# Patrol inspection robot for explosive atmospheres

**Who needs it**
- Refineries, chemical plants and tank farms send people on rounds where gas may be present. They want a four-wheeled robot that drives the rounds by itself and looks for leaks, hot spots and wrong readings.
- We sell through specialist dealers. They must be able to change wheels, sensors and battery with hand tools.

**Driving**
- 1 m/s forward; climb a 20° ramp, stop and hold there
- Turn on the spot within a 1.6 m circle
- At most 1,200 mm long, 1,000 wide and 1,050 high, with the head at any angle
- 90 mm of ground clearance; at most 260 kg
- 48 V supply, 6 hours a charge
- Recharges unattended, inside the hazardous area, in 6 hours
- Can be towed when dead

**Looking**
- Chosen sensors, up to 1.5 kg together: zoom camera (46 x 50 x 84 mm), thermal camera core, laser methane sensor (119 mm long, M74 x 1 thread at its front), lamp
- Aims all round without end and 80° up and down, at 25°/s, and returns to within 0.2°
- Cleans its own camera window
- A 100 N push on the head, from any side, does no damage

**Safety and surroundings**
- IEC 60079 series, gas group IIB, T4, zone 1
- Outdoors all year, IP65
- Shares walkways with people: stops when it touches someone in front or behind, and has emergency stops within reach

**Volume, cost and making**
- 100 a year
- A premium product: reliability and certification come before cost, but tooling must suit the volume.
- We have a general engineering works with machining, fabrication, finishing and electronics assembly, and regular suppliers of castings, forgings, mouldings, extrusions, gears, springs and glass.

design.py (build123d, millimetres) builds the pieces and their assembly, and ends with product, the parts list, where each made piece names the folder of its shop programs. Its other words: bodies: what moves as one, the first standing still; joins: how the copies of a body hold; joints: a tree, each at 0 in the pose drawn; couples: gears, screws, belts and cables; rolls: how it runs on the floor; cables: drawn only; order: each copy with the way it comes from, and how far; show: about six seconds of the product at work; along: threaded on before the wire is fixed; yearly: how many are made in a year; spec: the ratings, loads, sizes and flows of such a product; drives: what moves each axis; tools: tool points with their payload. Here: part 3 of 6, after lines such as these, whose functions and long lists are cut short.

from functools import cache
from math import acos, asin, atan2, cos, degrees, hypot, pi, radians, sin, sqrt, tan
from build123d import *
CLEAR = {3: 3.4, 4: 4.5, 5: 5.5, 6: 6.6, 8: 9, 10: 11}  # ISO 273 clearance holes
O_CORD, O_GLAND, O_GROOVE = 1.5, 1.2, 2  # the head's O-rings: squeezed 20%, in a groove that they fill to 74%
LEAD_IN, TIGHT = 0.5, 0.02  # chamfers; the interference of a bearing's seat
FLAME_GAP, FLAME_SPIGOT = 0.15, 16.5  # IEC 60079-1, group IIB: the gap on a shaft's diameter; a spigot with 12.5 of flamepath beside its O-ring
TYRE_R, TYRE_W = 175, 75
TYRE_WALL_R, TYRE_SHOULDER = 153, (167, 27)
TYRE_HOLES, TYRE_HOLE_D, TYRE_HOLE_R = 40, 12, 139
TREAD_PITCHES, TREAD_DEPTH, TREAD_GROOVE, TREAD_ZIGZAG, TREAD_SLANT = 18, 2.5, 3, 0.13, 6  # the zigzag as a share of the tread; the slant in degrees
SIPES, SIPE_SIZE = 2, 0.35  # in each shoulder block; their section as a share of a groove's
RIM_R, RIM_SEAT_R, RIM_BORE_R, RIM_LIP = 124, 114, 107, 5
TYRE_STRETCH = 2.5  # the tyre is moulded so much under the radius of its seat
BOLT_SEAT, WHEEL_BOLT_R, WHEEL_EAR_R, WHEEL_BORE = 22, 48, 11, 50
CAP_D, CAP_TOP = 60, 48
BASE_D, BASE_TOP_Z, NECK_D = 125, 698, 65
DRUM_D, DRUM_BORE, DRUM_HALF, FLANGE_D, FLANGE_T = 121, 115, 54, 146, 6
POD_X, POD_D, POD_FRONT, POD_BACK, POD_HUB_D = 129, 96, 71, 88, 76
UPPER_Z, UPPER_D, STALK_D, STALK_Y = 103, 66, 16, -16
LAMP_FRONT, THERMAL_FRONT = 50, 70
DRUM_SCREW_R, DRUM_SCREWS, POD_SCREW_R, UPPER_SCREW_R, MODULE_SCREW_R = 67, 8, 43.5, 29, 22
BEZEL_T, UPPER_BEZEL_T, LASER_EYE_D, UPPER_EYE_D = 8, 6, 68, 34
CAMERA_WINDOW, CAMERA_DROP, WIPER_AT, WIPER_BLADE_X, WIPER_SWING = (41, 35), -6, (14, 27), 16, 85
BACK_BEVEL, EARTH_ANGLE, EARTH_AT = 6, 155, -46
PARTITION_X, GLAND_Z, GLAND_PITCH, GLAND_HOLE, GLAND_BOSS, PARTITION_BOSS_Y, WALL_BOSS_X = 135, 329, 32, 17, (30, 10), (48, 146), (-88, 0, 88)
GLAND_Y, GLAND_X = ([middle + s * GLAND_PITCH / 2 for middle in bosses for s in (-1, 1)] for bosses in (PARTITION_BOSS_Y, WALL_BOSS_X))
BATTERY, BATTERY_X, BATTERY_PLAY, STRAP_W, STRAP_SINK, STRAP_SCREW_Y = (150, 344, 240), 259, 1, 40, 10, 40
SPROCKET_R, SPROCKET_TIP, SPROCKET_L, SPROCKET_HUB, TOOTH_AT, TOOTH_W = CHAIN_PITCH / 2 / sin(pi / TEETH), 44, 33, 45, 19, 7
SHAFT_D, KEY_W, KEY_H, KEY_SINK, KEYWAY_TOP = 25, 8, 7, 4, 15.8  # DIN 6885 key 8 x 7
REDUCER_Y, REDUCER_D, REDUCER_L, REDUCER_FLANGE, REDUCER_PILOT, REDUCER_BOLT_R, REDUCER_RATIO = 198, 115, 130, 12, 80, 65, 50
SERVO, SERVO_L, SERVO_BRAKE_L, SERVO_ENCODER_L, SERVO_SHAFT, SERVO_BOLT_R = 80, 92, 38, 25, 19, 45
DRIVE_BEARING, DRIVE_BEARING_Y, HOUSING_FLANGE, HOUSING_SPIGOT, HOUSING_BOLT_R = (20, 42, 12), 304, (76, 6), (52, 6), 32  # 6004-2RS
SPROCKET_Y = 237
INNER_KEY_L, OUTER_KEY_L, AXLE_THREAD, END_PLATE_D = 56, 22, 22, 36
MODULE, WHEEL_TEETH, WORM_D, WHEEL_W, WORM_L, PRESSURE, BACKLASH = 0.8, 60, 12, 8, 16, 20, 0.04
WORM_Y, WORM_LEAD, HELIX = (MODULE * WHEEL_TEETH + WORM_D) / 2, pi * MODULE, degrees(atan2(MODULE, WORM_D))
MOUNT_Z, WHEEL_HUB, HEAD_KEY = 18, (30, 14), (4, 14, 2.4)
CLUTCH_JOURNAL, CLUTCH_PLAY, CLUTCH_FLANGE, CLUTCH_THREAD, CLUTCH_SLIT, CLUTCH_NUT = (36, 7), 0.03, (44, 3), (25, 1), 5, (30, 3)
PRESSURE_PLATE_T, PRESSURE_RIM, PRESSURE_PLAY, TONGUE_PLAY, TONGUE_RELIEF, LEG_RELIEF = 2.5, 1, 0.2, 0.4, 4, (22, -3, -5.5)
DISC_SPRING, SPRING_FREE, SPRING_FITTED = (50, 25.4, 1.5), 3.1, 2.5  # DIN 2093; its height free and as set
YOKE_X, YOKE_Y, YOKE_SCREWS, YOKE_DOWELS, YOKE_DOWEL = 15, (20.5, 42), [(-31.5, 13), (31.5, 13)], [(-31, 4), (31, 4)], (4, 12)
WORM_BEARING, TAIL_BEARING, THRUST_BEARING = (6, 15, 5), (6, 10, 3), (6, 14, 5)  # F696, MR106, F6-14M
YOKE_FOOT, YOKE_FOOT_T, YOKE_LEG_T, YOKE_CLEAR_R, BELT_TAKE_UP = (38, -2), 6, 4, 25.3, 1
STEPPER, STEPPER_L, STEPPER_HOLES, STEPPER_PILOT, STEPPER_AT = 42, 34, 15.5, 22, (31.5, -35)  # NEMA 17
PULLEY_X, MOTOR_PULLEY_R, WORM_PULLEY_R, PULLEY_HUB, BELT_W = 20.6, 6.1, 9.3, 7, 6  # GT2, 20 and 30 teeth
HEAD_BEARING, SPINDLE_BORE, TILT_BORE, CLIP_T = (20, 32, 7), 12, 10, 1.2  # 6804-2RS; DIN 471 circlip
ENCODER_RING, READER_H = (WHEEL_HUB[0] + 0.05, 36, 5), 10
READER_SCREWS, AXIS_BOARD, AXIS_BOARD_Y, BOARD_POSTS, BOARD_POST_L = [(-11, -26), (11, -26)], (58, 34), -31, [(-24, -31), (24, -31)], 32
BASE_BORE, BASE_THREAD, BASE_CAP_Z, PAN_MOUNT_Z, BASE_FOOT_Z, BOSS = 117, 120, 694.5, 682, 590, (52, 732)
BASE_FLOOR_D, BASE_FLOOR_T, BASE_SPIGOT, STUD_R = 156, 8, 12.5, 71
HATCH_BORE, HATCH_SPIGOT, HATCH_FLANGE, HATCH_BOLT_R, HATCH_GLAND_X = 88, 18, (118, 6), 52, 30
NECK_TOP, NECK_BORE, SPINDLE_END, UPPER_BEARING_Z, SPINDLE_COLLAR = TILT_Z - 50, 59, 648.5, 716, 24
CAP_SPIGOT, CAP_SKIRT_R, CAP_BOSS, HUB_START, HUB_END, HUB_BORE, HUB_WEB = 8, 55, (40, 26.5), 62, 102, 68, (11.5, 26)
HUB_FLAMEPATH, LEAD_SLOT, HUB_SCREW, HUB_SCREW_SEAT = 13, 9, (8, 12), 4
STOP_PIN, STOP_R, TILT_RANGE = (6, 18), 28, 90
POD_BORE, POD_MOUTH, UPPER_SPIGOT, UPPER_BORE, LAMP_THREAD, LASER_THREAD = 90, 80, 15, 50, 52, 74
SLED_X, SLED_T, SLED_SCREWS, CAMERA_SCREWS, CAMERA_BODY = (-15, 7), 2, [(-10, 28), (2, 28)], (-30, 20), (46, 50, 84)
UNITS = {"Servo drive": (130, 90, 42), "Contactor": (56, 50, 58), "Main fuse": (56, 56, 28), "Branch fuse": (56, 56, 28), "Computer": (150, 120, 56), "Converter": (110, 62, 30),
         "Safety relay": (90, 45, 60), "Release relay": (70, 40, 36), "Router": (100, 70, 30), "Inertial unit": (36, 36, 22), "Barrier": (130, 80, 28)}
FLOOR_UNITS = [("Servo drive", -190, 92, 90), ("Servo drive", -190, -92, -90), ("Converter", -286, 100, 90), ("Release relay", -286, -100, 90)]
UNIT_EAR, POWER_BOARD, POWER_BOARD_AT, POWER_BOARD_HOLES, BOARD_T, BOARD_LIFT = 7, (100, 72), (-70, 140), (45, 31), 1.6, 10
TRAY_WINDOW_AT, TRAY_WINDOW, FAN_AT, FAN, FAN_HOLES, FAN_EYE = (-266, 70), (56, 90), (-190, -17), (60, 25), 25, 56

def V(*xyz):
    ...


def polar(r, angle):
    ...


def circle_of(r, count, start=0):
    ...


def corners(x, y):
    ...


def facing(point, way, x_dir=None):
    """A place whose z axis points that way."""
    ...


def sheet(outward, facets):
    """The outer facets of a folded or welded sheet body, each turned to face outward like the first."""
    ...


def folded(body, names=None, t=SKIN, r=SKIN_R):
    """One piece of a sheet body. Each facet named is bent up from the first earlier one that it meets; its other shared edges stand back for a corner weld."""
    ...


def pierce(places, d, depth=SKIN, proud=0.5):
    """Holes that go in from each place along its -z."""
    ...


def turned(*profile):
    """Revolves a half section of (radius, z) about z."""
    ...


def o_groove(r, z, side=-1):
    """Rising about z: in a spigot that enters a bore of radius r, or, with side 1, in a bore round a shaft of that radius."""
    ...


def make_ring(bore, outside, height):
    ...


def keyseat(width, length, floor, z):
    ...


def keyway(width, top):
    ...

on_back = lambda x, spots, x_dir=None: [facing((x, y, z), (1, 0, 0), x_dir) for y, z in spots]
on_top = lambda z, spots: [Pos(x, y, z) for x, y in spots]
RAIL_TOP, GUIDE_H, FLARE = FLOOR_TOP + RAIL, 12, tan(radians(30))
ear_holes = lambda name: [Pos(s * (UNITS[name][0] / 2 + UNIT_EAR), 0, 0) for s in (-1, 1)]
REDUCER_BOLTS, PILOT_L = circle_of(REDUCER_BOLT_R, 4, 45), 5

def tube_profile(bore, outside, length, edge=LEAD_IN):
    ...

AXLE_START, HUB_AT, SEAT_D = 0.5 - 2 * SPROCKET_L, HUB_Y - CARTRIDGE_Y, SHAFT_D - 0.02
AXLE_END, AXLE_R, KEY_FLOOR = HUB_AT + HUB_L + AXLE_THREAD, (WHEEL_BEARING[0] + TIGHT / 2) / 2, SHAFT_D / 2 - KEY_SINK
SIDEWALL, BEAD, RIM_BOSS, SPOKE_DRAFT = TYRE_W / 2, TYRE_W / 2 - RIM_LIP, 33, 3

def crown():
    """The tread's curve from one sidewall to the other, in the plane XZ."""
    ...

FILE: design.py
def groove_section(across_tread, round_tyre, lengthwise, size=1):
    """A groove's tapered section, square to the tread: so far across (-1 to 1), so many degrees round, and running round the tyre or across it."""
    middle, along = crown() @ (0.5 + across_tread / 2), crown() % (0.5 + across_tread / 2)
    out = V(0, 1, 0).cross(along)
    side = along if lengthwise else V(0, 1, 0)
    section = [middle + (out * rise + side * (s * width / 2)) * size for s, rise, width in ((-1, -TREAD_DEPTH, 2), (1, -TREAD_DEPTH, 2), (1, 1.5, TREAD_GROOVE + 2), (-1, 1.5, TREAD_GROOVE + 2))]
    return Rot(0, 0, round_tyre) * Face(Wire.make_polygon(section))


def tread_grooves():
    """One pitch: a zigzag round the crown, and two slanting grooves over each shoulder, with fine sipes between them."""
    step = 360 / TREAD_PITCHES
    with BuildPart(mode=Mode.PRIVATE) as grooves:
        loft([groove_section(s * TREAD_ZIGZAG, at * step, True) for at, s in ((0, 1), (0.175, 0.5), (0.35, 0), (0.525, -0.5), (0.7, -1), (0.85, 0), (1, 1))], ruled=True)
        for s, start in ((1, 0), (1, step / 2), (-1, step / 6), (-1, 2 * step / 3)):
            loft([groove_section(s * (0.28 + 0.16 * k), start + TREAD_SLANT * k / 4, False) for k in range(5)])
            for sipe in range(1, SIPES + 1):
                loft([groove_section(s * (0.28 + 0.16 * k), start + step / 2 * sipe / (SIPES + 1) + TREAD_SLANT * k / 4, False, SIPE_SIZE) for k in (2, 3, 4)], ruled=True)
    return grooves.part


@cache
def make_tyre():
    """A conductive compound, under 1 megohm from tread to rim (ISO 2878); the rim's seat is left bare."""
    seat = [(TYRE_WALL_R, SIDEWALL), (RIM_R, SIDEWALL), (RIM_R, BEAD), (RIM_SEAT_R - TYRE_STRETCH, BEAD)]
    grooves = tread_grooves()
    with BuildPart() as tyre:
        revolve(Face(Wire([crown(), *Wire.make_polygon([(r, 0, z) for r, z in seat] + [(r, 0, -z) for r, z in seat[::-1]], close=False).edges()])), Axis.Z)
        with PolarLocations(0, TREAD_PITCHES):
            add(grooves, mode=Mode.SUBTRACT)
        pierce(on_top(SIDEWALL, circle_of(TYRE_HOLE_R, TYRE_HOLES)), TYRE_HOLE_D, TYRE_W)
    return tyre.part


CAP_SEAT, CAP_HOLLOW = WHEEL_BORE / 2 + 0.04, CAP_TOP - 1.5  # pressed in 0.08 tight
CAP_PROFILE = [(20, RIM_BOSS - 7), (CAP_SEAT - LEAD_IN, RIM_BOSS - 7), (CAP_SEAT, RIM_BOSS - 6), (CAP_SEAT, RIM_BOSS), (CAP_D / 2, RIM_BOSS), (CAP_D / 2, RIM_BOSS + 3), (CAP_D / 2 - 2, RIM_BOSS + 4),
               (CAP_D / 2 - 3, CAP_TOP - 5), (CAP_D / 2 - 6, CAP_TOP - 1.5), (CAP_D / 2 - 9, CAP_TOP - 0.7), (CAP_D / 2 - 10, CAP_TOP - 0.7), (CAP_D / 2 - 10, CAP_TOP),
               (0, CAP_TOP), (0, CAP_HOLLOW), (15, CAP_HOLLOW), (20, CAP_TOP - 5)]


@cache
def make_hub_cap():
    with BuildPart() as cap:
        turned(*CAP_PROFILE)
    return cap.part


# ================================================================ worm drive, shared by pan and tilt
JOURNAL_R, BEARING_R, BEARING_W, BORE_R = HEAD_BEARING[0] / 2, (HEAD_BEARING[1] - TIGHT) / 2, HEAD_BEARING[2], SPINDLE_BORE / 2
HEAD_KEY_AT, HEAD_KEY_FLOOR, HEAD_KEYWAY_TOP = (WHEEL_HUB[1] - WHEEL_W / 2) / 2, JOURNAL_R - HEAD_KEY[2], JOURNAL_R + 1.8
WHEEL_R = MODULE * WHEEL_TEETH / 2


def throat(z):
    """How far the worm's pitch cylinder has curved away from the wheel at height z."""
    return hypot(WORM_D / 2, z) - WORM_D / 2


def wheel_section(z):
    """The involute teeth at height z, shifted outward to follow the worm; in the middle plane a tooth stands on +x."""
    involute = lambda r: tan(a := acos(WHEEL_R * cos(radians(PRESSURE)) / r)) - a
    thickness = WORM_LEAD / 2 - BACKLASH + 2 * throat(z) * tan(radians(PRESSURE))
    half = lambda r: degrees(thickness / 2 / WHEEL_R + involute(WHEEL_R) - involute(r))
    root, tip = WHEEL_R - 1.25 * MODULE + throat(z), WHEEL_R + MODULE
    radii, edges = (root, (root + tip) / 2, tip), []
    for k in range(WHEEL_TEETH):
        middle = 360 * k / WHEEL_TEETH + degrees(z * tan(radians(HELIX)) / WHEEL_R)
        rise, fall = ([V(*polar(r, middle + s * half(r)), z) for r in radii] for s in (-1, 1))
        next_root = V(*polar(radii[0], middle + 360 / WHEEL_TEETH - half(radii[0])), z)
        edges += [Edge.make_three_point_arc(*rise), Edge.make_line(rise[2], fall[2]), Edge.make_three_point_arc(*fall[::-1]), Edge.make_line(fall[0], next_root)]
    return Face(Wire(edges))


@cache
def make_worm_wheel():
    """A gear maker's stock wheel: its teeth are throated by a hob of the worm's size, fed in radially, and bear along a line. The mesh is packed with polyglycol worm-gear grease, NLGI 1."""
    r, face = CLUTCH_JOURNAL[0] / 2, WHEEL_W / 2
    with BuildPart() as wheel:
        loft([wheel_section(k * WHEEL_W / 4) for k in range(-2, 3)])
        bore = [(0, face), (r + LEAD_IN, face), (r, face - LEAD_IN), (r, LEAD_IN - face), (r + LEAD_IN, -face), (0, -face)]
        revolve(Face(Wire.make_polygon([(x, 0, z) for x, z in bore])), Axis.Z, mode=Mode.SUBTRACT)
    return wheel.part


# A slip clutch guards the teeth: the wheel has no key, and a disc spring squeezes it between the hub's flange and a pressure plate, in the mesh's grease.
# It is run in on the bench, and its nut is set to slip at 7 N m and held by threadlocker. The code ring is on the keyed hub, so a slip loses no position.
CLUTCH_SLEEVE_R, FRICTION_R, JOURNAL_END = CLUTCH_THREAD[0] / 2, CLUTCH_FLANGE[0] / 2, WHEEL_W / 2 - CLUTCH_JOURNAL[1]
PRESSURE_PLATE_AT = -WHEEL_W / 2 - PRESSURE_PLATE_T
DISC_SPRING_AT = PRESSURE_PLATE_AT - SPRING_FITTED
CLUTCH_END, CLUTCH_THREAD_TOP, SLIT_FLOOR = DISC_SPRING_AT - CLUTCH_NUT[1] - LEAD_IN, PRESSURE_PLATE_AT - 0.5, JOURNAL_END - 0.5
WHEEL_SEAT_R, CLUTCH_BACK, CODE_SEAT_R, CODE_RING_AT = (CLUTCH_JOURNAL[0] - CLUTCH_PLAY) / 2, WHEEL_W / 2 + CLUTCH_FLANGE[1], WHEEL_HUB[0] / 2, MOUNT_Z - READER_H
CLUTCH_HUB_PROFILE = [(JOURNAL_R + LEAD_IN, CLUTCH_END), (CLUTCH_SLEEVE_R - 0.7, CLUTCH_END), (CLUTCH_SLEEVE_R, CLUTCH_END + LEAD_IN), (CLUTCH_SLEEVE_R, JOURNAL_END),
                      (WHEEL_SEAT_R - LEAD_IN, JOURNAL_END), (WHEEL_SEAT_R, JOURNAL_END + LEAD_IN), (WHEEL_SEAT_R, WHEEL_W / 2),
                      (FRICTION_R - 0.3, WHEEL_W / 2), (FRICTION_R, WHEEL_W / 2 + 0.3), (FRICTION_R, CLUTCH_BACK - LEAD_IN), (FRICTION_R - LEAD_IN, CLUTCH_BACK),
                      (CODE_SEAT_R + 2, CLUTCH_BACK), (CODE_SEAT_R + 2, CODE_RING_AT), (CODE_SEAT_R, CODE_RING_AT), (CODE_SEAT_R, WHEEL_HUB[1] - LEAD_IN), (CODE_SEAT_R - LEAD_IN, WHEEL_HUB[1]),
                      (JOURNAL_R + LEAD_IN, WHEEL_HUB[1]), (JOURNAL_R, WHEEL_HUB[1] - LEAD_IN), (JOURNAL_R, JOURNAL_END), (JOURNAL_R + 0.1, SLIT_FLOOR), (JOURNAL_R + 0.1, CLUTCH_END + LEAD_IN)]


@cache
def make_clutch_hub():
    """Keyed on the shaft, bore 20 H7. The slit in its threaded sleeve takes the pressure plate's tongue, and the sleeve is bored clear of the shaft"""
    with BuildPart() as hub:
        turned(*CLUTCH_HUB_PROFILE)
        keyway(HEAD_KEY[0], HEAD_KEYWAY_TOP)
        with BuildSketch(Plane.XY.offset(CLUTCH_END)):
            Rectangle(CLUTCH_SLEEVE_R + 1, CLUTCH_SLIT, align=(Align.MIN, Align.CENTER))
        extrude(amount=SLIT_FLOOR - CLUTCH_END, mode=Mode.SUBTRACT)
    return hub.part


TONGUE_TIP, TONGUE_W, PRESSURE_BORE_R = JOURNAL_R + 0.5, CLUTCH_SLIT - TONGUE_PLAY, CLUTCH_SLEEVE_R + PRESSURE_PLAY / 2
PRESSURE_PLATE_PROFILE = [(JOURNAL_R, 0), (DISC_SPRING[0] / 2, 0), (DISC_SPRING[0] / 2, PRESSURE_RIM), (FRICTION_R, PRESSURE_PLATE_T), (JOURNAL_R, PRESSURE_PLATE_T)]


@cache
def make_pressure_plate():
    """Its tongue keeps the slipping wheel from turning spring and nut, and its bevel clears the worm"""
    with BuildPart() as plate:
        turned(*PRESSURE_PLATE_PROFILE)
        with BuildSketch():
            Circle(PRESSURE_BORE_R)
            with Locations((TONGUE_TIP, 0)):
                Rectangle(CLUTCH_SLIT, CLUTCH_SLIT, align=(Align.MIN, Align.CENTER), mode=Mode.SUBTRACT)
            with Locations(*[(PRESSURE_BORE_R / 2, s * (TONGUE_W + TONGUE_RELIEF) / 2) for s in (-1, 1)]):
                SlotCenterToCenter(PRESSURE_BORE_R, TONGUE_RELIEF)
        extrude(amount=PRESSURE_PLATE_T, mode=Mode.SUBTRACT)
    return plate.part


@cache
def make_disc_spring():
    """As set: its inner edge stands on the nut at z = 0, and its outer edge presses the plate."""
    outer, inner, t, seat = DISC_SPRING[0] / 2, DISC_SPRING[1] / 2, DISC_SPRING[2], 0.5
    with BuildPart() as spring:
        turned((inner, 0), (inner + seat, 0), (outer, SPRING_FITTED - t), (outer, SPRING_FITTED), (outer - seat, SPRING_FITTED), (inner, t))
    return spring.part


# Two ball thrust bearings (2.2 kN) lie on either side of the short leg, between the worm's shoulder and a lock nut that takes out the end play; the other two bearings only guide.
WORM_FLANGE, YOKE_OUT, WORM_THREAD, SHAFT_WASHER_T = 1, YOKE_X + YOKE_LEG_T, 8.5, 1.5
WORM_SEAT, TAIL_SEAT = WORM_BEARING[1] - TIGHT / 2, TAIL_BEARING[1] - TIGHT / 2
WORM_BEARING_AT, TAIL_BEARING_AT, PULLEY_L = YOKE_OUT + WORM_FLANGE - WORM_BEARING[2], (YOKE_X + YOKE_OUT - TAIL_BEARING[2]) / 2, PULLEY_HUB + BELT_W + 1.6
WORM_SHOULDER, THRUST_SHOULDER, WORM_NUT_AT = WORM_BEARING_AT - 0.5, THRUST_BEARING[2] - YOKE_X, YOKE_OUT + THRUST_BEARING[2]
WORM_START, PULLEY_END = -WORM_NUT_AT - WORM_THREAD, PULLEY_X + PULLEY_L
WORM_TIP_R, WORM_ROOT_R = WORM_D / 2 + MODULE, WORM_D / 2 - 1.25 * MODULE
WORM_PROFILE = [(0, WORM_START), (2.4, WORM_START), (3, WORM_START + 0.6), (3, THRUST_SHOULDER), (4.8, THRUST_SHOULDER), (4.8, -WORM_L / 2), (WORM_TIP_R, -WORM_L / 2), (WORM_TIP_R, WORM_L / 2),
                (4.2, WORM_L / 2), (4.2, WORM_SHOULDER), (3, WORM_SHOULDER), (3, PULLEY_END - 0.6), (2.4, PULLEY_END), (0, PULLEY_END)]
worm_gap = lambda r: WORM_LEAD / 2 + 2 * (r - WORM_D / 2) * tan(radians(PRESSURE))


@cache
def make_worm():
    """One start, right-handed, along z; at z = 0 the groove lies on +x."""
    rim = WORM_TIP_R + 0.2
    section = Face(Wire.make_polygon([(r, 0, s * worm_gap(r) / 2) for r, s in ((WORM_ROOT_R, -1), (rim, -1), (rim, 1), (WORM_ROOT_R, 1))]))
    groove = Solid.sweep(section, Wire([Edge.make_helix(WORM_LEAD, WORM_LEAD, WORM_D / 2)]), is_frenet=True)
    with BuildPart() as worm:
        turned(*WORM_PROFILE)
        for k in range(-4, 4):
            add(Pos(0, 0, k * WORM_LEAD) * groove, mode=Mode.SUBTRACT)
    return worm.part


# The yoke is welded from a foot and two legs, so that it bears the worm's push when the clutch slips. Both legs are cut back beside the disc spring.
# Its bores are cut after welding, and two dowels fix the centre distance: the backlash is 0.1 degrees at the wheel.
STEPPER_SCREWS, LEG_TOP = [(STEPPER_AT[0] + y, STEPPER_AT[1] + z) for y, z in corners(STEPPER_HOLES, STEPPER_HOLES)], MOUNT_Z - YOKE_FOOT_T
DOWEL_SEAT, DOWEL_EYE = YOKE_DOWEL[0] - TIGHT / 2, YOKE_DOWEL[0] + TIGHT


@cache
def make_yoke_foot():
    half = [YOKE_FOOT, (YOKE_FOOT[0], YOKE_Y[0]), (YOKE_OUT + 4, YOKE_Y[1] + 2)]
    with BuildPart() as foot:
        with BuildSketch(Plane.XY.offset(LEG_TOP)):
            Polygon(*half, *[(-x, y) for x, y in half[::-1]], align=None)
            fillet(vertices(), 3)
            Circle(YOKE_CLEAR_R, mode=Mode.SUBTRACT)
            with Locations(*YOKE_SCREWS):
                Circle(CLEAR[5] / 2, mode=Mode.SUBTRACT)
            with Locations(*YOKE_DOWELS):
                Circle(DOWEL_EYE / 2, mode=Mode.SUBTRACT)
        extrude(amount=YOKE_FOOT_T)
    return foot.part


def yoke_leg(x, seat, lower_edge):
    with BuildSketch(Plane.YZ.offset(x), mode=Mode.PRIVATE) as leg:
        Polygon((YOKE_Y[1], LEG_TOP), (YOKE_Y[0], LEG_TOP), (YOKE_Y[0], LEG_RELIEF[1]), (LEG_RELIEF[0], LEG_RELIEF[2]), *lower_edge, align=None)
        with Locations((WORM_Y, 0)):
            Circle(seat / 2, mode=Mode.SUBTRACT)
    extrude(leg.sketch, YOKE_LEG_T)


@cache
def make_motor_leg():
    """The stepper slides in its slots to set the belt."""
    (y, z), half = STEPPER_AT, STEPPER / 2
    high, low = z + half + BELT_TAKE_UP, z - half - BELT_TAKE_UP
    with BuildPart() as leg:
        yoke_leg(YOKE_X, WORM_SEAT, [(LEG_RELIEF[0], high), (y - half, high), (y - half, low), (y + half, low), (y + half, high), (YOKE_Y[1], high + 6)])
        with BuildSketch(Plane.YZ.offset(YOKE_X)):
            with Locations(STEPPER_AT):
                SlotCenterToCenter(2 * BELT_TAKE_UP, STEPPER_PILOT + 0.4, rotation=90)
            with Locations(*STEPPER_SCREWS):
                SlotCenterToCenter(2 * BELT_TAKE_UP, CLEAR[3], rotation=90)
        extrude(amount=YOKE_LEG_T, mode=Mode.SUBTRACT)
    return leg.part


@cache
def make_short_leg():
    with BuildPart() as leg:
        yoke_leg(-YOKE_OUT, TAIL_SEAT, [(y, -11) for y in (LEG_RELIEF[0], YOKE_Y[1])])
    return leg.part


def drive_holes(z):
    """The blind holes of yoke, read head and board, in a face that looks down."""
    below = lambda spots: [facing((x, y, z), (0, 0, -1)) for x, y in spots]
    pierce(below(YOKE_SCREWS), 5, 9)
    pierce(below(YOKE_DOWELS), DOWEL_SEAT, 8)
    pierce(below(READER_SCREWS + BOARD_POSTS), 3, 8)


def clip_groove(z):
    """From z upward on a 20 mm shaft, DIN 471."""
    return [(JOURNAL_R, z), (JOURNAL_R - 0.5, z), (JOURNAL_R - 0.5, z + CLIP_T + 0.1), (JOURNAL_R, z + CLIP_T + 0.1)]


THRUST_RING_PROFILE = tube_profile(HEAD_BEARING[0] + 0.1, SPINDLE_COLLAR, MOUNT_Z - WHEEL_HUB[1], 0.2)


@cache
def make_thrust_ring():
    with BuildPart() as ring:
        turned(*THRUST_RING_PROFILE)
    return ring.part


def board_plate(size, holes):
    plate = Box(*size, BOARD_T, align=(Align.CENTER, Align.CENTER, Align.MIN))
    pierce(on_top(BOARD_T, holes), 3.2, BOARD_T)
    return plate


AXIS_BOARD_HOLES = [(x, y - AXIS_BOARD_Y) for x, y in BOARD_POSTS]
SUPPLY_PLUG, MOTOR_PLUG, ENCODER_PLUG = (21, -11), (-22.5, -10), (-4, 12.5)


@cache
def make_axis_board():
    with BuildPart() as board:
        board_plate(AXIS_BOARD, AXIS_BOARD_HOLES)
    return board.part


def make_power_board():
    with BuildPart() as board:
        board_plate(POWER_BOARD, corners(*POWER_BOARD_HOLES))
    return board.part


# ================================================================ head: base, neck and drum
# Flamepaths: 25 round the spindle, 13.5 round each end of the tilt shaft, 12.5 or more on every spigot, six full turns of each thread.
BASE_R, FINE = BASE_D / 2, 1.5  # flameproof threads M120 x 1.5
THREAD_RELIEF, RELIEF_R = 2.5, BASE_THREAD / 2 - 1.1  # an O-ring lies in each thread's relief
FLAME_R, RING_RELIEF_R = JOURNAL_R + FLAME_GAP / 2, BEARING_R - 1.5  # a relief keeps each flamepath's end off the bearing's inner ring
LOWER_SEAT = [(FLAME_R, BEARING_W + 1), (RING_RELIEF_R, BEARING_W + 1), (RING_RELIEF_R, BEARING_W), (BEARING_R, BEARING_W), (BEARING_R, 0.3)]
BOSS_TOP, TOP_RIM, TOP_FACE, UPPER_SEAT = (z - PAN_MOUNT_Z for z in (BOSS[1], BASE_CAP_Z, BASE_TOP_Z, UPPER_BEARING_Z))
BASE_TOP_PROFILE = [(BEARING_R + 0.3, 0), (BASE_THREAD / 2 - 1, 0), (BASE_THREAD / 2, 1), (BASE_THREAD / 2, TOP_RIM - THREAD_RELIEF), (RELIEF_R, TOP_RIM - THREAD_RELIEF), (RELIEF_R, TOP_RIM), (BASE_R, TOP_RIM),
                    (BASE_R, TOP_FACE - 1.5), (BASE_R - 1.5, TOP_FACE), (BOSS[0] / 2, TOP_FACE), (BOSS[0] / 2, BOSS_TOP - 1), (BOSS[0] / 2 - 1, BOSS_TOP), (BEARING_R + LEAD_IN, BOSS_TOP), (BEARING_R, BOSS_TOP - 1),
                    (BEARING_R, UPPER_SEAT), (RING_RELIEF_R, UPPER_SEAT), (RING_RELIEF_R, UPPER_SEAT - 1), (FLAME_R, UPPER_SEAT - 1), *LOWER_SEAT]


def make_base_top():
    with BuildPart() as top:
        turned(*BASE_TOP_PROFILE)
        drive_holes(0)
    return top.part


BASE_L, BASE_SCREWED = BASE_CAP_Z - BASE_FOOT_Z, BASE_SPIGOT + 1
BASE_THREADS = [(THREAD_RELIEF, BASE_SCREWED), (BASE_L - BASE_SCREWED, BASE_L - THREAD_RELIEF)]
BASE_MOUTH = [(BASE_BORE / 2, BASE_SCREWED + 3), (BASE_THREAD / 2 + 0.2, BASE_SCREWED + 3), (BASE_THREAD / 2 + 0.2, BASE_SCREWED), (BASE_THREAD / 2, BASE_SCREWED), (BASE_THREAD / 2, THREAD_RELIEF),
              (RELIEF_R + O_GLAND, THREAD_RELIEF), (RELIEF_R + O_GLAND, 0.3), (RELIEF_R + O_GLAND + 0.3, 0), (BASE_R, 0)]
BASE_TUBE_PROFILE = [*BASE_MOUTH, *[(r, BASE_L - z) for r, z in BASE_MOUTH[::-1]]]


def make_base_tube():
    with BuildPart() as tube:
        turned(*BASE_TUBE_PROFILE)
    return tube.part


BASE_FLOOR_PROFILE = [(HATCH_BORE / 2 + 1, -BASE_FLOOR_T), (BASE_FLOOR_D / 2 - 1, -BASE_FLOOR_T), (BASE_FLOOR_D / 2, 1 - BASE_FLOOR_T), (BASE_FLOOR_D / 2, 0), (RELIEF_R, 0), (RELIEF_R, THREAD_RELIEF),
                      (BASE_THREAD / 2, THREAD_RELIEF), (BASE_THREAD / 2, BASE_SPIGOT - 1), (BASE_THREAD / 2 - 1, BASE_SPIGOT), (HATCH_BORE / 2, BASE_SPIGOT), (HATCH_BORE / 2, 1 - BASE_FLOOR_T)]
SLIP_RING_SCREWS, HATCH_BOLTS, HATCH_RING_AT = circle_of(15, 3, 60), circle_of(HATCH_BOLT_R, 6, 30), 3


def make_base_floor():
    with BuildPart() as floor:
        turned(*BASE_FLOOR_PROFILE)
        pierce(on_top(0, circle_of(STUD_R, 4, 45)), CLEAR[6], BASE_FLOOR_T)
        pierce([facing((x, y, -BASE_FLOOR_T), (0, 0, -1)) for x, y in HATCH_BOLTS], 6, 14)
    return floor.part

HATCH_PROFILE = [(0, -HATCH_FLANGE[1]), (HATCH_FLANGE[0] / 2 - 1, -HATCH_FLANGE[1]), (HATCH_FLANGE[0] / 2, 1 - HATCH_FLANGE[1]), (HATCH_FLANGE[0] / 2, 0), (HATCH_BORE / 2 - 0.05, 0),
                 *o_groove(HATCH_BORE / 2, HATCH_RING_AT), (HATCH_BORE / 2 - 0.05, HATCH_SPIGOT - LEAD_IN), (HATCH_BORE / 2 - 0.55, HATCH_SPIGOT), (0, HATCH_SPIGOT)]


def make_base_hatch():
    """Carries slip ring and gland. It goes in straight, with its leads plugged, once the base's threads are tight"""
    with BuildPart() as hatch:
        turned(*HATCH_PROFILE)
        pierce(on_top(0, HATCH_BOLTS), CLEAR[6], HATCH_FLANGE[1])
        pierce([Pos(HATCH_GLAND_X, 0, HATCH_SPIGOT)], 16, HATCH_SPIGOT + HATCH_FLANGE[1])
        pierce(on_top(HATCH_SPIGOT, SLIP_RING_SCREWS), 3, 9)
    return hatch.part


PAN_WHEEL_Z = PAN_MOUNT_Z - MOUNT_Z
SPINDLE_LOW, SPINDLE_SHOULDER, SPINDLE_TOP = (z - PAN_WHEEL_Z for z in (SPINDLE_END, UPPER_BEARING_Z + BEARING_W, NECK_TOP))
CLIP_AT = CLUTCH_END - CLIP_T
SPINDLE_PROFILE = [(BORE_R + LEAD_IN, SPINDLE_LOW), (JOURNAL_R - LEAD_IN, SPINDLE_LOW), (JOURNAL_R, SPINDLE_LOW + 1), *clip_groove(CLIP_AT), (JOURNAL_R, SPINDLE_SHOULDER), (SPINDLE_COLLAR / 2 - 0.3, SPINDLE_SHOULDER),
                   (SPINDLE_COLLAR / 2, SPINDLE_SHOULDER + 1), (SPINDLE_COLLAR / 2, SPINDLE_TOP - 10), (NECK_BORE / 2 - 0.05, SPINDLE_TOP - 10), (NECK_BORE / 2 - 0.05, SPINDLE_TOP), (BORE_R + 1, SPINDLE_TOP),
                   (BORE_R, SPINDLE_TOP - 1), (BORE_R, SPINDLE_LOW + LEAD_IN)]


def make_pan_spindle():
    with BuildPart() as spindle:
        turned(*SPINDLE_PROFILE)
        keyseat(*HEAD_KEY[:2], HEAD_KEY_FLOOR, HEAD_KEY_AT)
    return spindle.part


NECK_L = NECK_TOP - BASE_TOP_Z - 1.5


def make_neck():
    with BuildPart() as neck:
        add(make_ring(NECK_BORE, NECK_D, NECK_L))
    return neck.part


# The seats of both caps, and the flanges' faces, are cut after the neck and the flanges are welded on.
DRUM_SEAT_L, DRUM_RING_T = FLAME_SPIGOT + 1.5, FLANGE_T - 0.5
DRUM_MOUTH = [(DRUM_D / 2, DRUM_HALF), (DRUM_BORE / 2 + LEAD_IN, DRUM_HALF), (DRUM_BORE / 2, DRUM_HALF - LEAD_IN), (DRUM_BORE / 2, DRUM_HALF - DRUM_SEAT_L), (DRUM_BORE / 2 - 0.5, DRUM_HALF - DRUM_SEAT_L)]
DRUM_PROFILE = [*DRUM_MOUTH, *[(r, -z) for r, z in DRUM_MOUTH[::-1]]]


def make_drum():
    with BuildPart() as drum:
        turned(*DRUM_PROFILE)
        pierce([facing((0, 0, 0), (0, 1, 0))], NECK_D + 0.2, DRUM_D, 0)
    return drum.part


DRUM_BOLTS = circle_of(DRUM_SCREW_R, DRUM_SCREWS, 180 / DRUM_SCREWS)


@cache
def make_drum_flange():
    with BuildPart() as flange:
        add(make_ring(DRUM_D + 0.2, FLANGE_D, DRUM_RING_T))
        pierce(on_top(DRUM_RING_T, DRUM_BOLTS), 5, DRUM_RING_T)
    return flange.part


CAP_T, CAP_SEAL = CAP_SPIGOT + FLANGE_T, (HEAD_BEARING[0], HEAD_BEARING[1], 5)
SKIRT_END, CAP_SEAL_AT = CAP_SPIGOT - FLAME_SPIGOT, CAP_BOSS[1] - CAP_SEAL[2]
CAP_RING_AT, PIN_SEAT, PIN_HOLE = SKIRT_END + 2.5, 7, (STOP_PIN[0] - TIGHT, 8)
DRUM_CAP_PROFILE = [(BEARING_R + 0.3, 0), (CAP_SKIRT_R, 0), (CAP_SKIRT_R, SKIRT_END), (DRUM_BORE / 2 - 0.55, SKIRT_END), (DRUM_BORE / 2 - 0.05, SKIRT_END + LEAD_IN), *o_groove(DRUM_BORE / 2, CAP_RING_AT),
                    (DRUM_BORE / 2 - 0.05, CAP_SPIGOT), (FLANGE_D / 2, CAP_SPIGOT), (FLANGE_D / 2, CAP_T - 1), (FLANGE_D / 2 - 1, CAP_T), (CAP_BOSS[0] / 2, CAP_T), (CAP_BOSS[0] / 2, CAP_BOSS[1] - LEAD_IN),
                    (CAP_BOSS[0] / 2 - LEAD_IN, CAP_BOSS[1]), (BEARING_R + 0.3, CAP_BOSS[1]), (BEARING_R, CAP_BOSS[1] - LEAD_IN), (BEARING_R, CAP_SEAL_AT), (FLAME_R, CAP_SEAL_AT), *LOWER_SEAT]


@cache
def make_drum_cap():
    """Its boss, with flamepath and seal, and its stop pin lie inside the pod's hub"""
    with BuildPart() as cap:
        turned(*DRUM_CAP_PROFILE)
        pierce(on_top(CAP_T, DRUM_BOLTS), CLEAR[5], FLANGE_T)
        pierce([Pos(0, STOP_R, CAP_T)], *PIN_HOLE)
        drive_holes(0)
    return cap.part


TILT_MOUNT, HUB_LIP = DRUM_HALF - CAP_SPIGOT, 1.5
TILT_WHEEL_AT, TILT_HALF, SHAFT_WINDOW, SHAFT_WINDOW_AT = TILT_MOUNT - MOUNT_Z, HUB_END - HUB_LIP, (9, 28), -22
HUB_RING_AT = HUB_WEB[0] + O_GROOVE
LEAD_SLOT_AT = HUB_START + HUB_RING_AT + O_GROOVE / 2 + HUB_FLAMEPATH
HUB_SCREW_AT = (LEAD_SLOT_AT + TILT_HALF) / 2
TILT_SHAFT_PROFILE = [(TILT_BORE / 2 + LEAD_IN, -TILT_HALF), (JOURNAL_R - LEAD_IN, -TILT_HALF), (JOURNAL_R, 1 - TILT_HALF), *clip_groove(-TILT_MOUNT - 0.1), *clip_groove(TILT_WHEEL_AT + CLIP_AT), (JOURNAL_R, TILT_HALF - 1),
                      (JOURNAL_R - LEAD_IN, TILT_HALF), (TILT_BORE / 2 + LEAD_IN, TILT_HALF), (TILT_BORE / 2, TILT_HALF - LEAD_IN), (TILT_BORE / 2, LEAD_IN - TILT_HALF)]


def make_tilt_shaft():
    """At each end, beyond the flamepath, a cone seat for the set screw clocks the pod, and a slot lets the leads turn toward the pod's back"""
    with BuildPart() as shaft:
        turned(*TILT_SHAFT_PROFILE)
        keyseat(*HEAD_KEY[:2], HEAD_KEY_FLOOR, TILT_WHEEL_AT + HEAD_KEY_AT)
        with Locations(*on_back(JOURNAL_R, [(0, -HUB_SCREW_AT), (0, HUB_SCREW_AT)])):
            CounterSinkHole(HUB_SCREW_SEAT / 2, HUB_SCREW[0] / 2, JOURNAL_R, counter_sink_angle=90)
        with BuildSketch(Plane.YZ):
            with Locations((0, -TILT_HALF), (0, TILT_HALF)):
                SlotOverall(2 * (TILT_HALF - LEAD_SLOT_AT), LEAD_SLOT, rotation=90)
        extrude(amount=-JOURNAL_R - 1, mode=Mode.SUBTRACT)
        with BuildSketch(Plane.XZ):  # the wires enter here
            with Locations((0, SHAFT_WINDOW_AT)):
                SlotOverall(*SHAFT_WINDOW[::-1], rotation=90)
        extrude(amount=JOURNAL_R + 1, mode=Mode.SUBTRACT)
    return shaft.part


# ================================================================ head: pods; z points forward, y up
POD_R, POD_RIM, UPPER_R, POD_BACK_T, STALK_AT = POD_D / 2, POD_FRONT - BEZEL_T, UPPER_D / 2, BACK_BEVEL + 2, -STALK_Y
POD_BOLTS, UPPER_BOLTS = circle_of(POD_SCREW_R, 6, 30), circle_of(UPPER_SCREW_R, 6, 30)
MOUTH_L, EARTH_BOSS, EARTH_HOLE = FLAME_SPIGOT + 1, (10, 12), (4, 8)  # the mouth is bored after welding
POD_TUBE_PROFILE = [(POD_BORE / 2, POD_BACK_T - POD_BACK), (POD_R, POD_BACK_T - POD_BACK), (POD_R, POD_RIM), (POD_MOUTH / 2 + LEAD_IN, POD_RIM), (POD_MOUTH / 2, POD_RIM - LEAD_IN), (POD_MOUTH / 2, POD_RIM - MOUTH_L),
                    (POD_BORE / 2, POD_RIM - MOUTH_L - 3)]
EARTH = facing((*polar(POD_R + 1, EARTH_ANGLE), EARTH_AT), (*polar(1, EARTH_ANGLE), 0))


def stalk_hole(y, way):
    pierce([facing((0, y, STALK_AT), (0, way, 0))], STALK_D + 0.2, 12)


def pod_tube(hub_side):
    turned(*POD_TUBE_PROFILE)
    pierce([facing((hub_side * POD_R, 0, 0), (hub_side, 0, 0))], POD_HUB_D + 0.2, POD_R)
    stalk_hole(POD_R, 1)
    pierce(on_top(POD_RIM, POD_BOLTS), 3, 9)


def make_camera_pod():
    with BuildPart() as tube:
        pod_tube(1)
        pierce([EARTH], EARTH_BOSS[0] + 0.2, EARTH_BOSS[1])
    return tube.part


def make_laser_pod():
    with BuildPart() as tube:
        pod_tube(-1)
    return tube.part


EARTH_BOSS_PROFILE = [(0, -EARTH_BOSS[1]), (EARTH_BOSS[0] / 2 - LEAD_IN, -EARTH_BOSS[1]), (EARTH_BOSS[0] / 2, LEAD_IN - EARTH_BOSS[1]), (EARTH_BOSS[0] / 2, 0), (0, 0)]


def make_earth_boss():
    """Welded into the camera pod; the earthing screw's hole is blind."""
    with BuildPart() as boss:
        turned(*EARTH_BOSS_PROFILE)
        pierce([Pos(0, 0, 0)], *EARTH_HOLE)
    return boss.part


POD_BACK_FLOOR = 5
POD_BACK_PROFILE = [(0, 0), (POD_R - BACK_BEVEL, 0), (POD_R, BACK_BEVEL), (POD_R, POD_BACK_T), (POD_BORE / 2 - 0.1, POD_BACK_T), (POD_BORE / 2 - 0.1, POD_BACK_T + 2), (POD_BORE / 2 - 2, POD_BACK_T + 2),
                    (POD_BORE / 2 - 7, POD_BACK_FLOOR), (0, POD_BACK_FLOOR)]


@cache
def make_pod_back():
    with BuildPart() as back:
        turned(*POD_BACK_PROFILE)
    return back.part


HUB_LENGTH, HUB_SEAT_R, HUB_BOSS_R = HUB_END - HUB_START, JOURNAL_R + 0.02, 18
POD_HUB_PROFILE = [(HUB_BORE / 2, 0), (POD_HUB_D / 2 - 1, 0), (POD_HUB_D / 2, 1), (POD_HUB_D / 2, HUB_LENGTH), (HUB_BORE / 2, HUB_LENGTH), (HUB_BORE / 2, HUB_WEB[1]), (HUB_BOSS_R, HUB_WEB[1]), (HUB_BOSS_R, HUB_LENGTH),
                   (BORE_R, HUB_LENGTH), (BORE_R, HUB_LENGTH - HUB_LIP), (HUB_SEAT_R, HUB_LENGTH - HUB_LIP), *[(max(r, HUB_SEAT_R), z) for r, z in o_groove(JOURNAL_R, HUB_RING_AT, 1)[::-1]],
                   (HUB_SEAT_R, HUB_WEB[0] + LEAD_IN), (HUB_SEAT_R + LEAD_IN, HUB_WEB[0]), (HUB_BORE / 2, HUB_WEB[0])]
STOP_SWING = TILT_RANGE + 3  # two pins meet the cap's, just beyond the tilt's range
HUB_PINS = [polar(STOP_R, 90 + s * (STOP_SWING + 2 * degrees(asin(STOP_PIN[0] / 2 / STOP_R)))) for s in (-1, 1)]
hub_screw = lambda r: facing((r, 0, HUB_SCREW_AT - HUB_START), (1, 0, 0))


@cache
def make_pod_hub():
    """It slides on the tilt shaft, 0.04 free, up to its lip, and is bored after welding."""
    with BuildPart() as hub:
        turned(*POD_HUB_PROFILE)
        with BuildSketch(Plane.XY.offset(HUB_LENGTH)):
            Rectangle(POD_HUB_D, LEAD_SLOT, align=(Align.MAX, Align.CENTER))  # the leads lie in this slot while the camera slides past
            with Locations((HUB_BOSS_R + 1, 0)):
                Rectangle(POD_HUB_D, LEAD_SLOT, align=(Align.MIN, Align.CENTER))  # the set screw comes through this one, from the pod's mouth
        extrude(amount=LEAD_SLOT_AT - HUB_END, mode=Mode.SUBTRACT)
        pierce([facing((x, y, HUB_WEB[0]), (0, 0, -1)) for x, y in HUB_PINS], *PIN_HOLE)
        pierce([hub_screw(HUB_BOSS_R)], HUB_SCREW[0], HUB_BOSS_R - JOURNAL_R + 2)
    return hub.part


STALK_FOOT, STALK_BORE = POD_BORE / 2 + 0.5, 11
STALK_L = UPPER_Z - UPPER_BORE / 2 - 1.5 - STALK_FOOT


@cache
def make_stalk():
    with BuildPart() as stalk:
        add(make_ring(STALK_BORE, STALK_D, STALK_L))
    return stalk.part


def cup_profile(front, mouth):
    rim = front - UPPER_BEZEL_T
    return [(0, 0), (UPPER_R - BACK_BEVEL, 0), (UPPER_R, BACK_BEVEL), (UPPER_R, rim), *[(r, rim - depth) for r, depth in mouth], (UPPER_BORE / 2, 4), (0, 4)]


LAMP_RELIEF_R, LAMP_SCREWED = LAMP_THREAD / 2 - 0.8, UPPER_SPIGOT + 1
LAMP_CUP_THREAD = [LAMP_FRONT - UPPER_BEZEL_T - depth for depth in (LAMP_SCREWED, O_GROOVE)]
ring_recess = lambda r, then: [(r + O_GLAND + 0.3, 0), (r + O_GLAND, 0.3), (r + O_GLAND, O_GROOVE), (then, O_GROOVE)]
LAMP_CUP_PROFILE = cup_profile(LAMP_FRONT, [*ring_recess(LAMP_RELIEF_R, LAMP_THREAD / 2), (LAMP_THREAD / 2, LAMP_SCREWED), (LAMP_THREAD / 2 + 0.2, LAMP_SCREWED),
                                            (LAMP_THREAD / 2 + 0.2, LAMP_SCREWED + 3), (UPPER_BORE / 2, LAMP_SCREWED + 3)])
THERMAL_CUP_PROFILE = cup_profile(THERMAL_FRONT, ring_recess(UPPER_BORE / 2 - 0.05, UPPER_BORE / 2))


def make_lamp_cup():
    with BuildPart() as cup:
        turned(*LAMP_CUP_PROFILE)
        stalk_hole(-UPPER_R, -1)
    return cup.part


def make_thermal_cup():
    with BuildPart() as cup:
        turned(*THERMAL_CUP_PROFILE)
        stalk_hole(-UPPER_R, -1)
        pierce(on_top(THERMAL_FRONT - UPPER_BEZEL_T, UPPER_BOLTS), 3, 9)
    return cup.part


def countersunk(spots, d=CLEAR[3], depth=18):
    """For ISO 10642 M3, in a face at z = 0."""
    with Locations(*on_top(0, spots)):
        CounterSinkHole(d / 2, COUNTERSINK / 2, depth, counter_sink_angle=90)


# Every glass goes in from behind, against a lip, and is cemented over 10 or more.
BEZEL_BACK, BEZEL_RECESS, GLASS_T, LASER_GLASS, UPPER_GLASS, BEZEL_LIP = -BEZEL_T - FLAME_SPIGOT, 37, 8, (72, 8), 38, 3
BEZEL_RING_AT, BEZEL_FLOOR = BEZEL_BACK + 2.5, 10  # the camera bezel's floor leaves 3 of wall beyond the drill's point
BEZEL_RIM = [(POD_MOUTH / 2 - 0.55, BEZEL_BACK), (POD_MOUTH / 2 - 0.05, BEZEL_BACK + LEAD_IN), *o_groove(POD_MOUTH / 2, BEZEL_RING_AT), (POD_MOUTH / 2 - 0.05, -BEZEL_T), (POD_R, -BEZEL_T), (POD_R, -LEAD_IN), (POD_R - LEAD_IN, 0)]
CAMERA_BEZEL_PROFILE = [*BEZEL_RIM, (0, 0), (0, -BEZEL_FLOOR), (BEZEL_RECESS, -BEZEL_FLOOR), (BEZEL_RECESS, BEZEL_BACK)]
GLASS_BACK = -BEZEL_LIP - LASER_GLASS[1]
LASER_BEZEL_PROFILE = [*BEZEL_RIM, (LASER_EYE_D / 2 + 2, 0), (LASER_EYE_D / 2, -2), (LASER_EYE_D / 2, -BEZEL_LIP), (LASER_GLASS[0] / 2 + 0.1, -BEZEL_LIP), (LASER_GLASS[0] / 2 + 0.1, GLASS_BACK + 1),
                       (LASER_THREAD / 2 + 0.2, GLASS_BACK + 1), (LASER_THREAD / 2 + 0.2, GLASS_BACK - 2), (LASER_THREAD / 2, GLASS_BACK - 2), (LASER_THREAD / 2, BEZEL_BACK)]
WINDOW_R, WINDOW_LEDGE, WINDOW_STEP, COUNTERSINK = (1.6, 8), 5, 4, 6.8


def window_step(step, play):
    """The camera glass's outline, in front (0) or behind its ledge (1)."""
    with BuildSketch(Plane.XY.offset(-step * WINDOW_STEP), mode=Mode.PRIVATE) as outline:
        with Locations((0, CAMERA_DROP)):
            RectangleRounded(*(size + 2 * step * WINDOW_LEDGE - play for size in CAMERA_WINDOW), WINDOW_R[step])
    return outline.sketch


def make_camera_bezel():
    with BuildPart() as bezel:
        turned(*CAMERA_BEZEL_PROFILE)
        for step in (0, 1):
            extrude(window_step(step, 0), -BEZEL_FLOOR, mode=Mode.SUBTRACT)
        pierce([Pos(*WIPER_AT, 0)], 8, BEZEL_FLOOR)
        pierce([facing((x, y, -BEZEL_FLOOR), (0, 0, -1)) for x, y in SLED_SCREWS], 3, 6)
        countersunk(POD_BOLTS)
    return bezel.part


def make_laser_bezel():
    with BuildPart() as bezel:
        turned(*LASER_BEZEL_PROFILE)
        countersunk(POD_BOLTS)
    return bezel.part


UPPER_BEZEL_BACK = -UPPER_BEZEL_T - UPPER_SPIGOT
UPPER_EYE = [(UPPER_R, -UPPER_BEZEL_T), (UPPER_R, -LEAD_IN), (UPPER_R - LEAD_IN, 0), (UPPER_EYE_D / 2 + LEAD_IN, 0), (UPPER_EYE_D / 2, -LEAD_IN), (UPPER_EYE_D / 2, -BEZEL_LIP), (UPPER_GLASS / 2 + 0.1, -BEZEL_LIP), (UPPER_GLASS / 2 + 0.1, UPPER_BEZEL_BACK)]
LAMP_BEZEL_PROFILE = [(LAMP_THREAD / 2 - 0.7, UPPER_BEZEL_BACK), (LAMP_THREAD / 2, UPPER_BEZEL_BACK + 0.7), (LAMP_THREAD / 2, -UPPER_BEZEL_T - O_GROOVE), (LAMP_RELIEF_R, -UPPER_BEZEL_T - O_GROOVE), (LAMP_RELIEF_R, -UPPER_BEZEL_T), *UPPER_EYE]
THERMAL_BEZEL_PROFILE = [(UPPER_BORE / 2 - 0.55, UPPER_BEZEL_BACK), (UPPER_BORE / 2 - 0.05, UPPER_BEZEL_BACK + LEAD_IN), (UPPER_BORE / 2 - 0.05, -UPPER_BEZEL_T), *UPPER_EYE]
LAMP_PLUGS, CORE_PLUGS, LAMP_BOLTS, CORE_BOLTS = (circle_of(MODULE_SCREW_R, 4, start + turn) for turn in (0, 45) for start in (60, 0))


def module_holes(plugs, bolts):
    """All are blind. Those in front take the tool that turns or draws the bezel, and short screws plug them; between them the module is screwed on from behind"""
    countersunk(plugs, 3, 7.5)
    pierce([facing((x, y, UPPER_BEZEL_BACK), (0, 0, -1)) for x, y in bolts], 3, 6)


def make_lamp_bezel():
    with BuildPart() as bezel:
        turned(*LAMP_BEZEL_PROFILE)
        module_holes(LAMP_PLUGS, LAMP_BOLTS)
    return bezel.part


def make_thermal_bezel():
    with BuildPart() as bezel:
        turned(*THERMAL_BEZEL_PROFILE)
        countersunk(UPPER_BOLTS)
        module_holes(CORE_PLUGS, CORE_BOLTS)
    return bezel.part


CAMERA_TOP, SLED_SEAT = CAMERA_DROP + CAMERA_BODY[1] / 2, POD_FRONT - BEZEL_FLOOR
SLED_BEND, SLED_MID = [V(x, CAMERA_TOP, SLED_SEAT) for x in SLED_X], sum(SLED_X) / 2
SLED = sheet((0, -1, 0), {"bed": [*SLED_BEND, *(V(x, CAMERA_TOP, CAMERA_SCREWS[0] - 8) for x in SLED_X[::-1])], "flange": [*SLED_BEND, *(V(x, SLED_SCREWS[0][1] + 4.5, SLED_SEAT) for x in SLED_X[::-1])]})
CAMERA_BOLTS = [facing((SLED_MID, CAMERA_TOP + SLED_T, z), (0, 1, 0)) for z in CAMERA_SCREWS]


def make_camera_sled():
    with BuildPart() as sled:
        add(folded(SLED, t=SLED_T))
        pierce(on_top(SLED_SEAT, SLED_SCREWS) + CAMERA_BOLTS, CLEAR[3], SLED_T)
    return sled.part


WIPER_LIFT, WIPER_T, WIPER_KNEE, WIPER_L, WIPER_PRESS, BLADE_L, WIPER_D, WIPER_FLAT = 12, 0.8, 11, 66, 0.35, 48, 4, 1.5


def wiper_seat(play):
    with BuildSketch(mode=Mode.PRIVATE) as seat:
        Circle(WIPER_D / 2 + play)
        with Locations((WIPER_FLAT + play, 0)):
            Rectangle(WIPER_D, 2 * WIPER_D, align=(Align.MIN, Align.CENTER), mode=Mode.SUBTRACT)
    return seat.sketch


def make_wiper_arm():
    with BuildPart() as arm:
        with BuildSketch():
            Circle(5.5)
            with Locations((WIPER_BLADE_X / 2, -WIPER_KNEE / 2)):
                SlotCenterToCenter(hypot(WIPER_BLADE_X, WIPER_KNEE), 5, rotation=-degrees(atan2(WIPER_KNEE, WIPER_BLADE_X)))
            with Locations((WIPER_BLADE_X, -(WIPER_KNEE + WIPER_L) / 2)):
                SlotCenterToCenter(WIPER_L - WIPER_KNEE, 5, rotation=90)
            add(wiper_seat(0.05), mode=Mode.SUBTRACT)
        extrude(amount=WIPER_T)
    return arm.part


# ================================================================ bought units, to their catalogue outlines
ON_FLOOR = (Align.CENTER, Align.CENTER, Align.MIN)
SERVO_BOLTS, SERVO_FLANGE, GEAR_ROOM, CLAMP_SCREW = circle_of(SERVO_BOLT_R, 4, 45), 10, 42, facing((15, 7, 17), (0, 1, 0))


@cache
def make_reducer_housing():
    with BuildPart() as housing:
        r, bore = REDUCER_D / 2, SHAFT_D / 2 + 0.1
        turned((bore, PILOT_L - 0.5), (REDUCER_PILOT / 2 - 0.03, PILOT_L - 0.5), (REDUCER_PILOT / 2 - 0.03, 0), (r, 0), (r, 30 - REDUCER_L), (r - 5, 26 - REDUCER_L), (r - 5, -REDUCER_L), (35, -REDUCER_L), (35, 4 - REDUCER_L),
               (25.5, 4 - REDUCER_L), (25.5, 40 - REDUCER_L), (GEAR_ROOM, 40 - REDUCER_L), (GEAR_ROOM, -30), (bore, -30))
        with BuildSketch():
            RectangleRounded(REDUCER_D, REDUCER_D, 8)
            Circle(GEAR_ROOM, mode=Mode.SUBTRACT)
        extrude(amount=-REDUCER_FLANGE)
        pierce(on_top(0, REDUCER_BOLTS), CLEAR[8], REDUCER_FLANGE)
        pierce([facing((x, y, -REDUCER_L), (0, 0, -1)) for x, y in SERVO_BOLTS], 6, 14)
        pierce([Pos(0, 0, -REDUCER_L) * CLAMP_SCREW * Pos(0, 0, r - 7)], 9.5, r - 7)
    return housing.part


@cache
def make_reducer_output():
    """The planet carriers and the output shaft."""
    shoulder, journal = DRIVE_BEARING_Y - REDUCER_Y, DRIVE_BEARING[0] / 2
    end = shoulder + DRIVE_BEARING[2]
    with BuildPart() as output:
        turned((0, -60), (8.5, -60), (8.5, 41 - REDUCER_L), (GEAR_ROOM - 0.5, 41 - REDUCER_L), (GEAR_ROOM - 0.5, -30.2), (SEAT_D / 2, -30.2), (SEAT_D / 2, shoulder - 1), (SEAT_D / 2 - LEAD_IN, shoulder),
               (journal, shoulder), (journal, end - 1), (journal - 1, end), (0, end))
        keyseat(KEY_W, INNER_KEY_L, KEY_FLOOR, SPROCKET_Y + SPROCKET_L - REDUCER_Y)
    return output.part


@cache
def make_reducer_input():
    """The clamping hub and sun gear."""
    with BuildPart() as sun:
        turned((SERVO_SHAFT / 2, 8), (24.5, 8), (24.5, 39), (8, 39), (8, REDUCER_L - 61), (0, REDUCER_L - 61), (0, 36), (SERVO_SHAFT / 2, 36))
        with Locations((15, 0, 8)):
            Box(30, 1.5, 22, align=ON_FLOOR, mode=Mode.SUBTRACT)
        for d, depth, proud in ((9, 0, 20), (CLEAR[5], 7, 0), (5, 30, 0)):
            pierce([CLAMP_SCREW], d, depth, proud)
    return sun.part


def servo_body(length):
    with BuildSketch(mode=Mode.PRIVATE) as section:
        Rectangle(SERVO, SERVO)
        chamfer(vertices(), 25)
    extrude(section.sketch, -length)


@cache
def make_servo_stator():
    with BuildPart() as stator:
        servo_body(SERVO_L)
        with Locations((0, 0, -SERVO_FLANGE)):
            Box(SERVO, SERVO, SERVO_FLANGE, align=ON_FLOOR)
        Cylinder(34.97, 3, align=ON_FLOOR)
        with Locations((0, SERVO / 2 + 7, 20 - SERVO_L)):
            Box(24, 14, 24)  # power socket
        pierce([Pos(0, 0, 3)], SERVO_SHAFT + 0.2, SERVO_L + 3)
        pierce([Pos(0, 0, -14)], 43, SERVO_L - 24, 0)
        pierce(on_top(0, SERVO_BOLTS), CLEAR[6], SERVO_FLANGE + 0.1)
    return stator.part


@cache
def make_servo_rotor():
    r, tail = SERVO_SHAFT / 2, -SERVO_L - SERVO_BRAKE_L - 12
    with BuildPart() as rotor:
        turned((0, 35), (r, 35), (r, -14.2), (21, -14.2), (21, 10.2 - SERVO_L), (r, 10.2 - SERVO_L), (r, tail), (0, tail))
    return rotor.part


@cache
def make_servo_brake():
    with BuildPart() as brake:
        servo_body(SERVO_BRAKE_L)
        with Locations((0, SERVO / 2 + 5, -SERVO_BRAKE_L / 2)):
            Box(16, 10, 16)
        pierce([Pos(0, 0, 0)], SERVO_SHAFT + 0.2, SERVO_BRAKE_L)
    return brake.part


@cache
def make_servo_encoder():
    with BuildPart() as encoder:
        turned((SERVO_SHAFT / 2 + 0.1, 0), (33, 0), (33, 3 - SERVO_ENCODER_L), (30, -SERVO_ENCODER_L), (0, -SERVO_ENCODER_L), (0, -13), (SERVO_SHAFT / 2 + 0.1, -13))
        with Locations((0, 37, -SERVO_ENCODER_L / 2)):
            Box(16, 12, 14)
    return encoder.part


@cache
def make_unit(name):
    """A cased unit on two ears, with a plug strip at each end of its top and fins if it is wider than 60."""
    length, width, height = UNITS[name]
    with BuildPart() as unit:
        Box(length + 4 * UNIT_EAR - 2, min(width, 40), 3, align=ON_FLOOR)
        Box(length, width, height - 8, align=ON_FLOOR)
        with Locations((10 - length / 2, 0, height - 8), (length / 2 - 10, 0, height - 8)):
            Box(14, width - 8, 8, align=ON_FLOOR)
        if width > 60:
            with Locations((0, 0, height - 8)), GridLocations(0, 10, 1, width // 10):
                Box(length - 48, 3, 6, align=ON_FLOOR)
        pierce([Pos(0, 0, 3) * ear for ear in ear_holes(name)], CLEAR[6 if any(name in unit for unit in FLOOR_UNITS) else 4], 3)
    return unit.part


def make_fan():
    with BuildPart() as fan:
        with BuildSketch():
            RectangleRounded(FAN[0], FAN[0], 4)
            Circle(FAN_EYE / 2, mode=Mode.SUBTRACT)
            Circle(13)
            Rectangle(FAN[0], 2)
        extrude(amount=FAN[1])
        pierce(on_top(FAN[1], corners(FAN_HOLES, FAN_HOLES)), CLEAR[4], FAN[1])
    return fan.part


BATTERY_WELL, BATTERY_POST_X, STRAP_SEAT = (46, 170, 52), -39, BATTERY[2] - STRAP_SINK


def make_battery():
    """Its terminals lie in a well; two handles are sunk into its top, under the strap."""
    with BuildPart() as battery:
        with BuildSketch():
            RectangleRounded(*BATTERY[:2], 8)
        extrude(amount=BATTERY[2])
        with Locations((-BATTERY[0] / 2, (min(GLAND_Y) + max(GLAND_Y)) / 2, BATTERY[2])):
            Box(*BATTERY_WELL, align=(Align.MIN, Align.CENTER, Align.MAX), mode=Mode.SUBTRACT)
        with Locations(*[(BATTERY_POST_X + 5, y, GLAND_Z - RAIL_TOP) for y in GLAND_Y]):
            Cylinder(8, 10, rotation=(0, 90, 0))
        with Locations((0, 0, STRAP_SEAT)):
            Box(STRAP_W + 2, BATTERY[1], STRAP_SINK, align=ON_FLOOR, mode=Mode.SUBTRACT)
        with Locations((11, -108, STRAP_SEAT - 45), (11, 108, STRAP_SEAT - 45)):
            Box(68, 112, 45 + STRAP_SINK, align=ON_FLOOR, mode=Mode.SUBTRACT)
        with Locations((0, 0, STRAP_SEAT - 10)):
            Box(16, BATTERY[1], 10, align=ON_FLOOR)
        pierce(on_top(STRAP_SEAT, [(0, s * STRAP_SCREW_Y) for s in (-1, 1)]), 6, 14)
    return battery.part


TERMINAL_GLANDS, TERMINAL_GLAND, TERMINAL_LID_T = [(y, z) for y in (-54, -18, 18, 54) for z in (24, 52)], (21, 20), 8
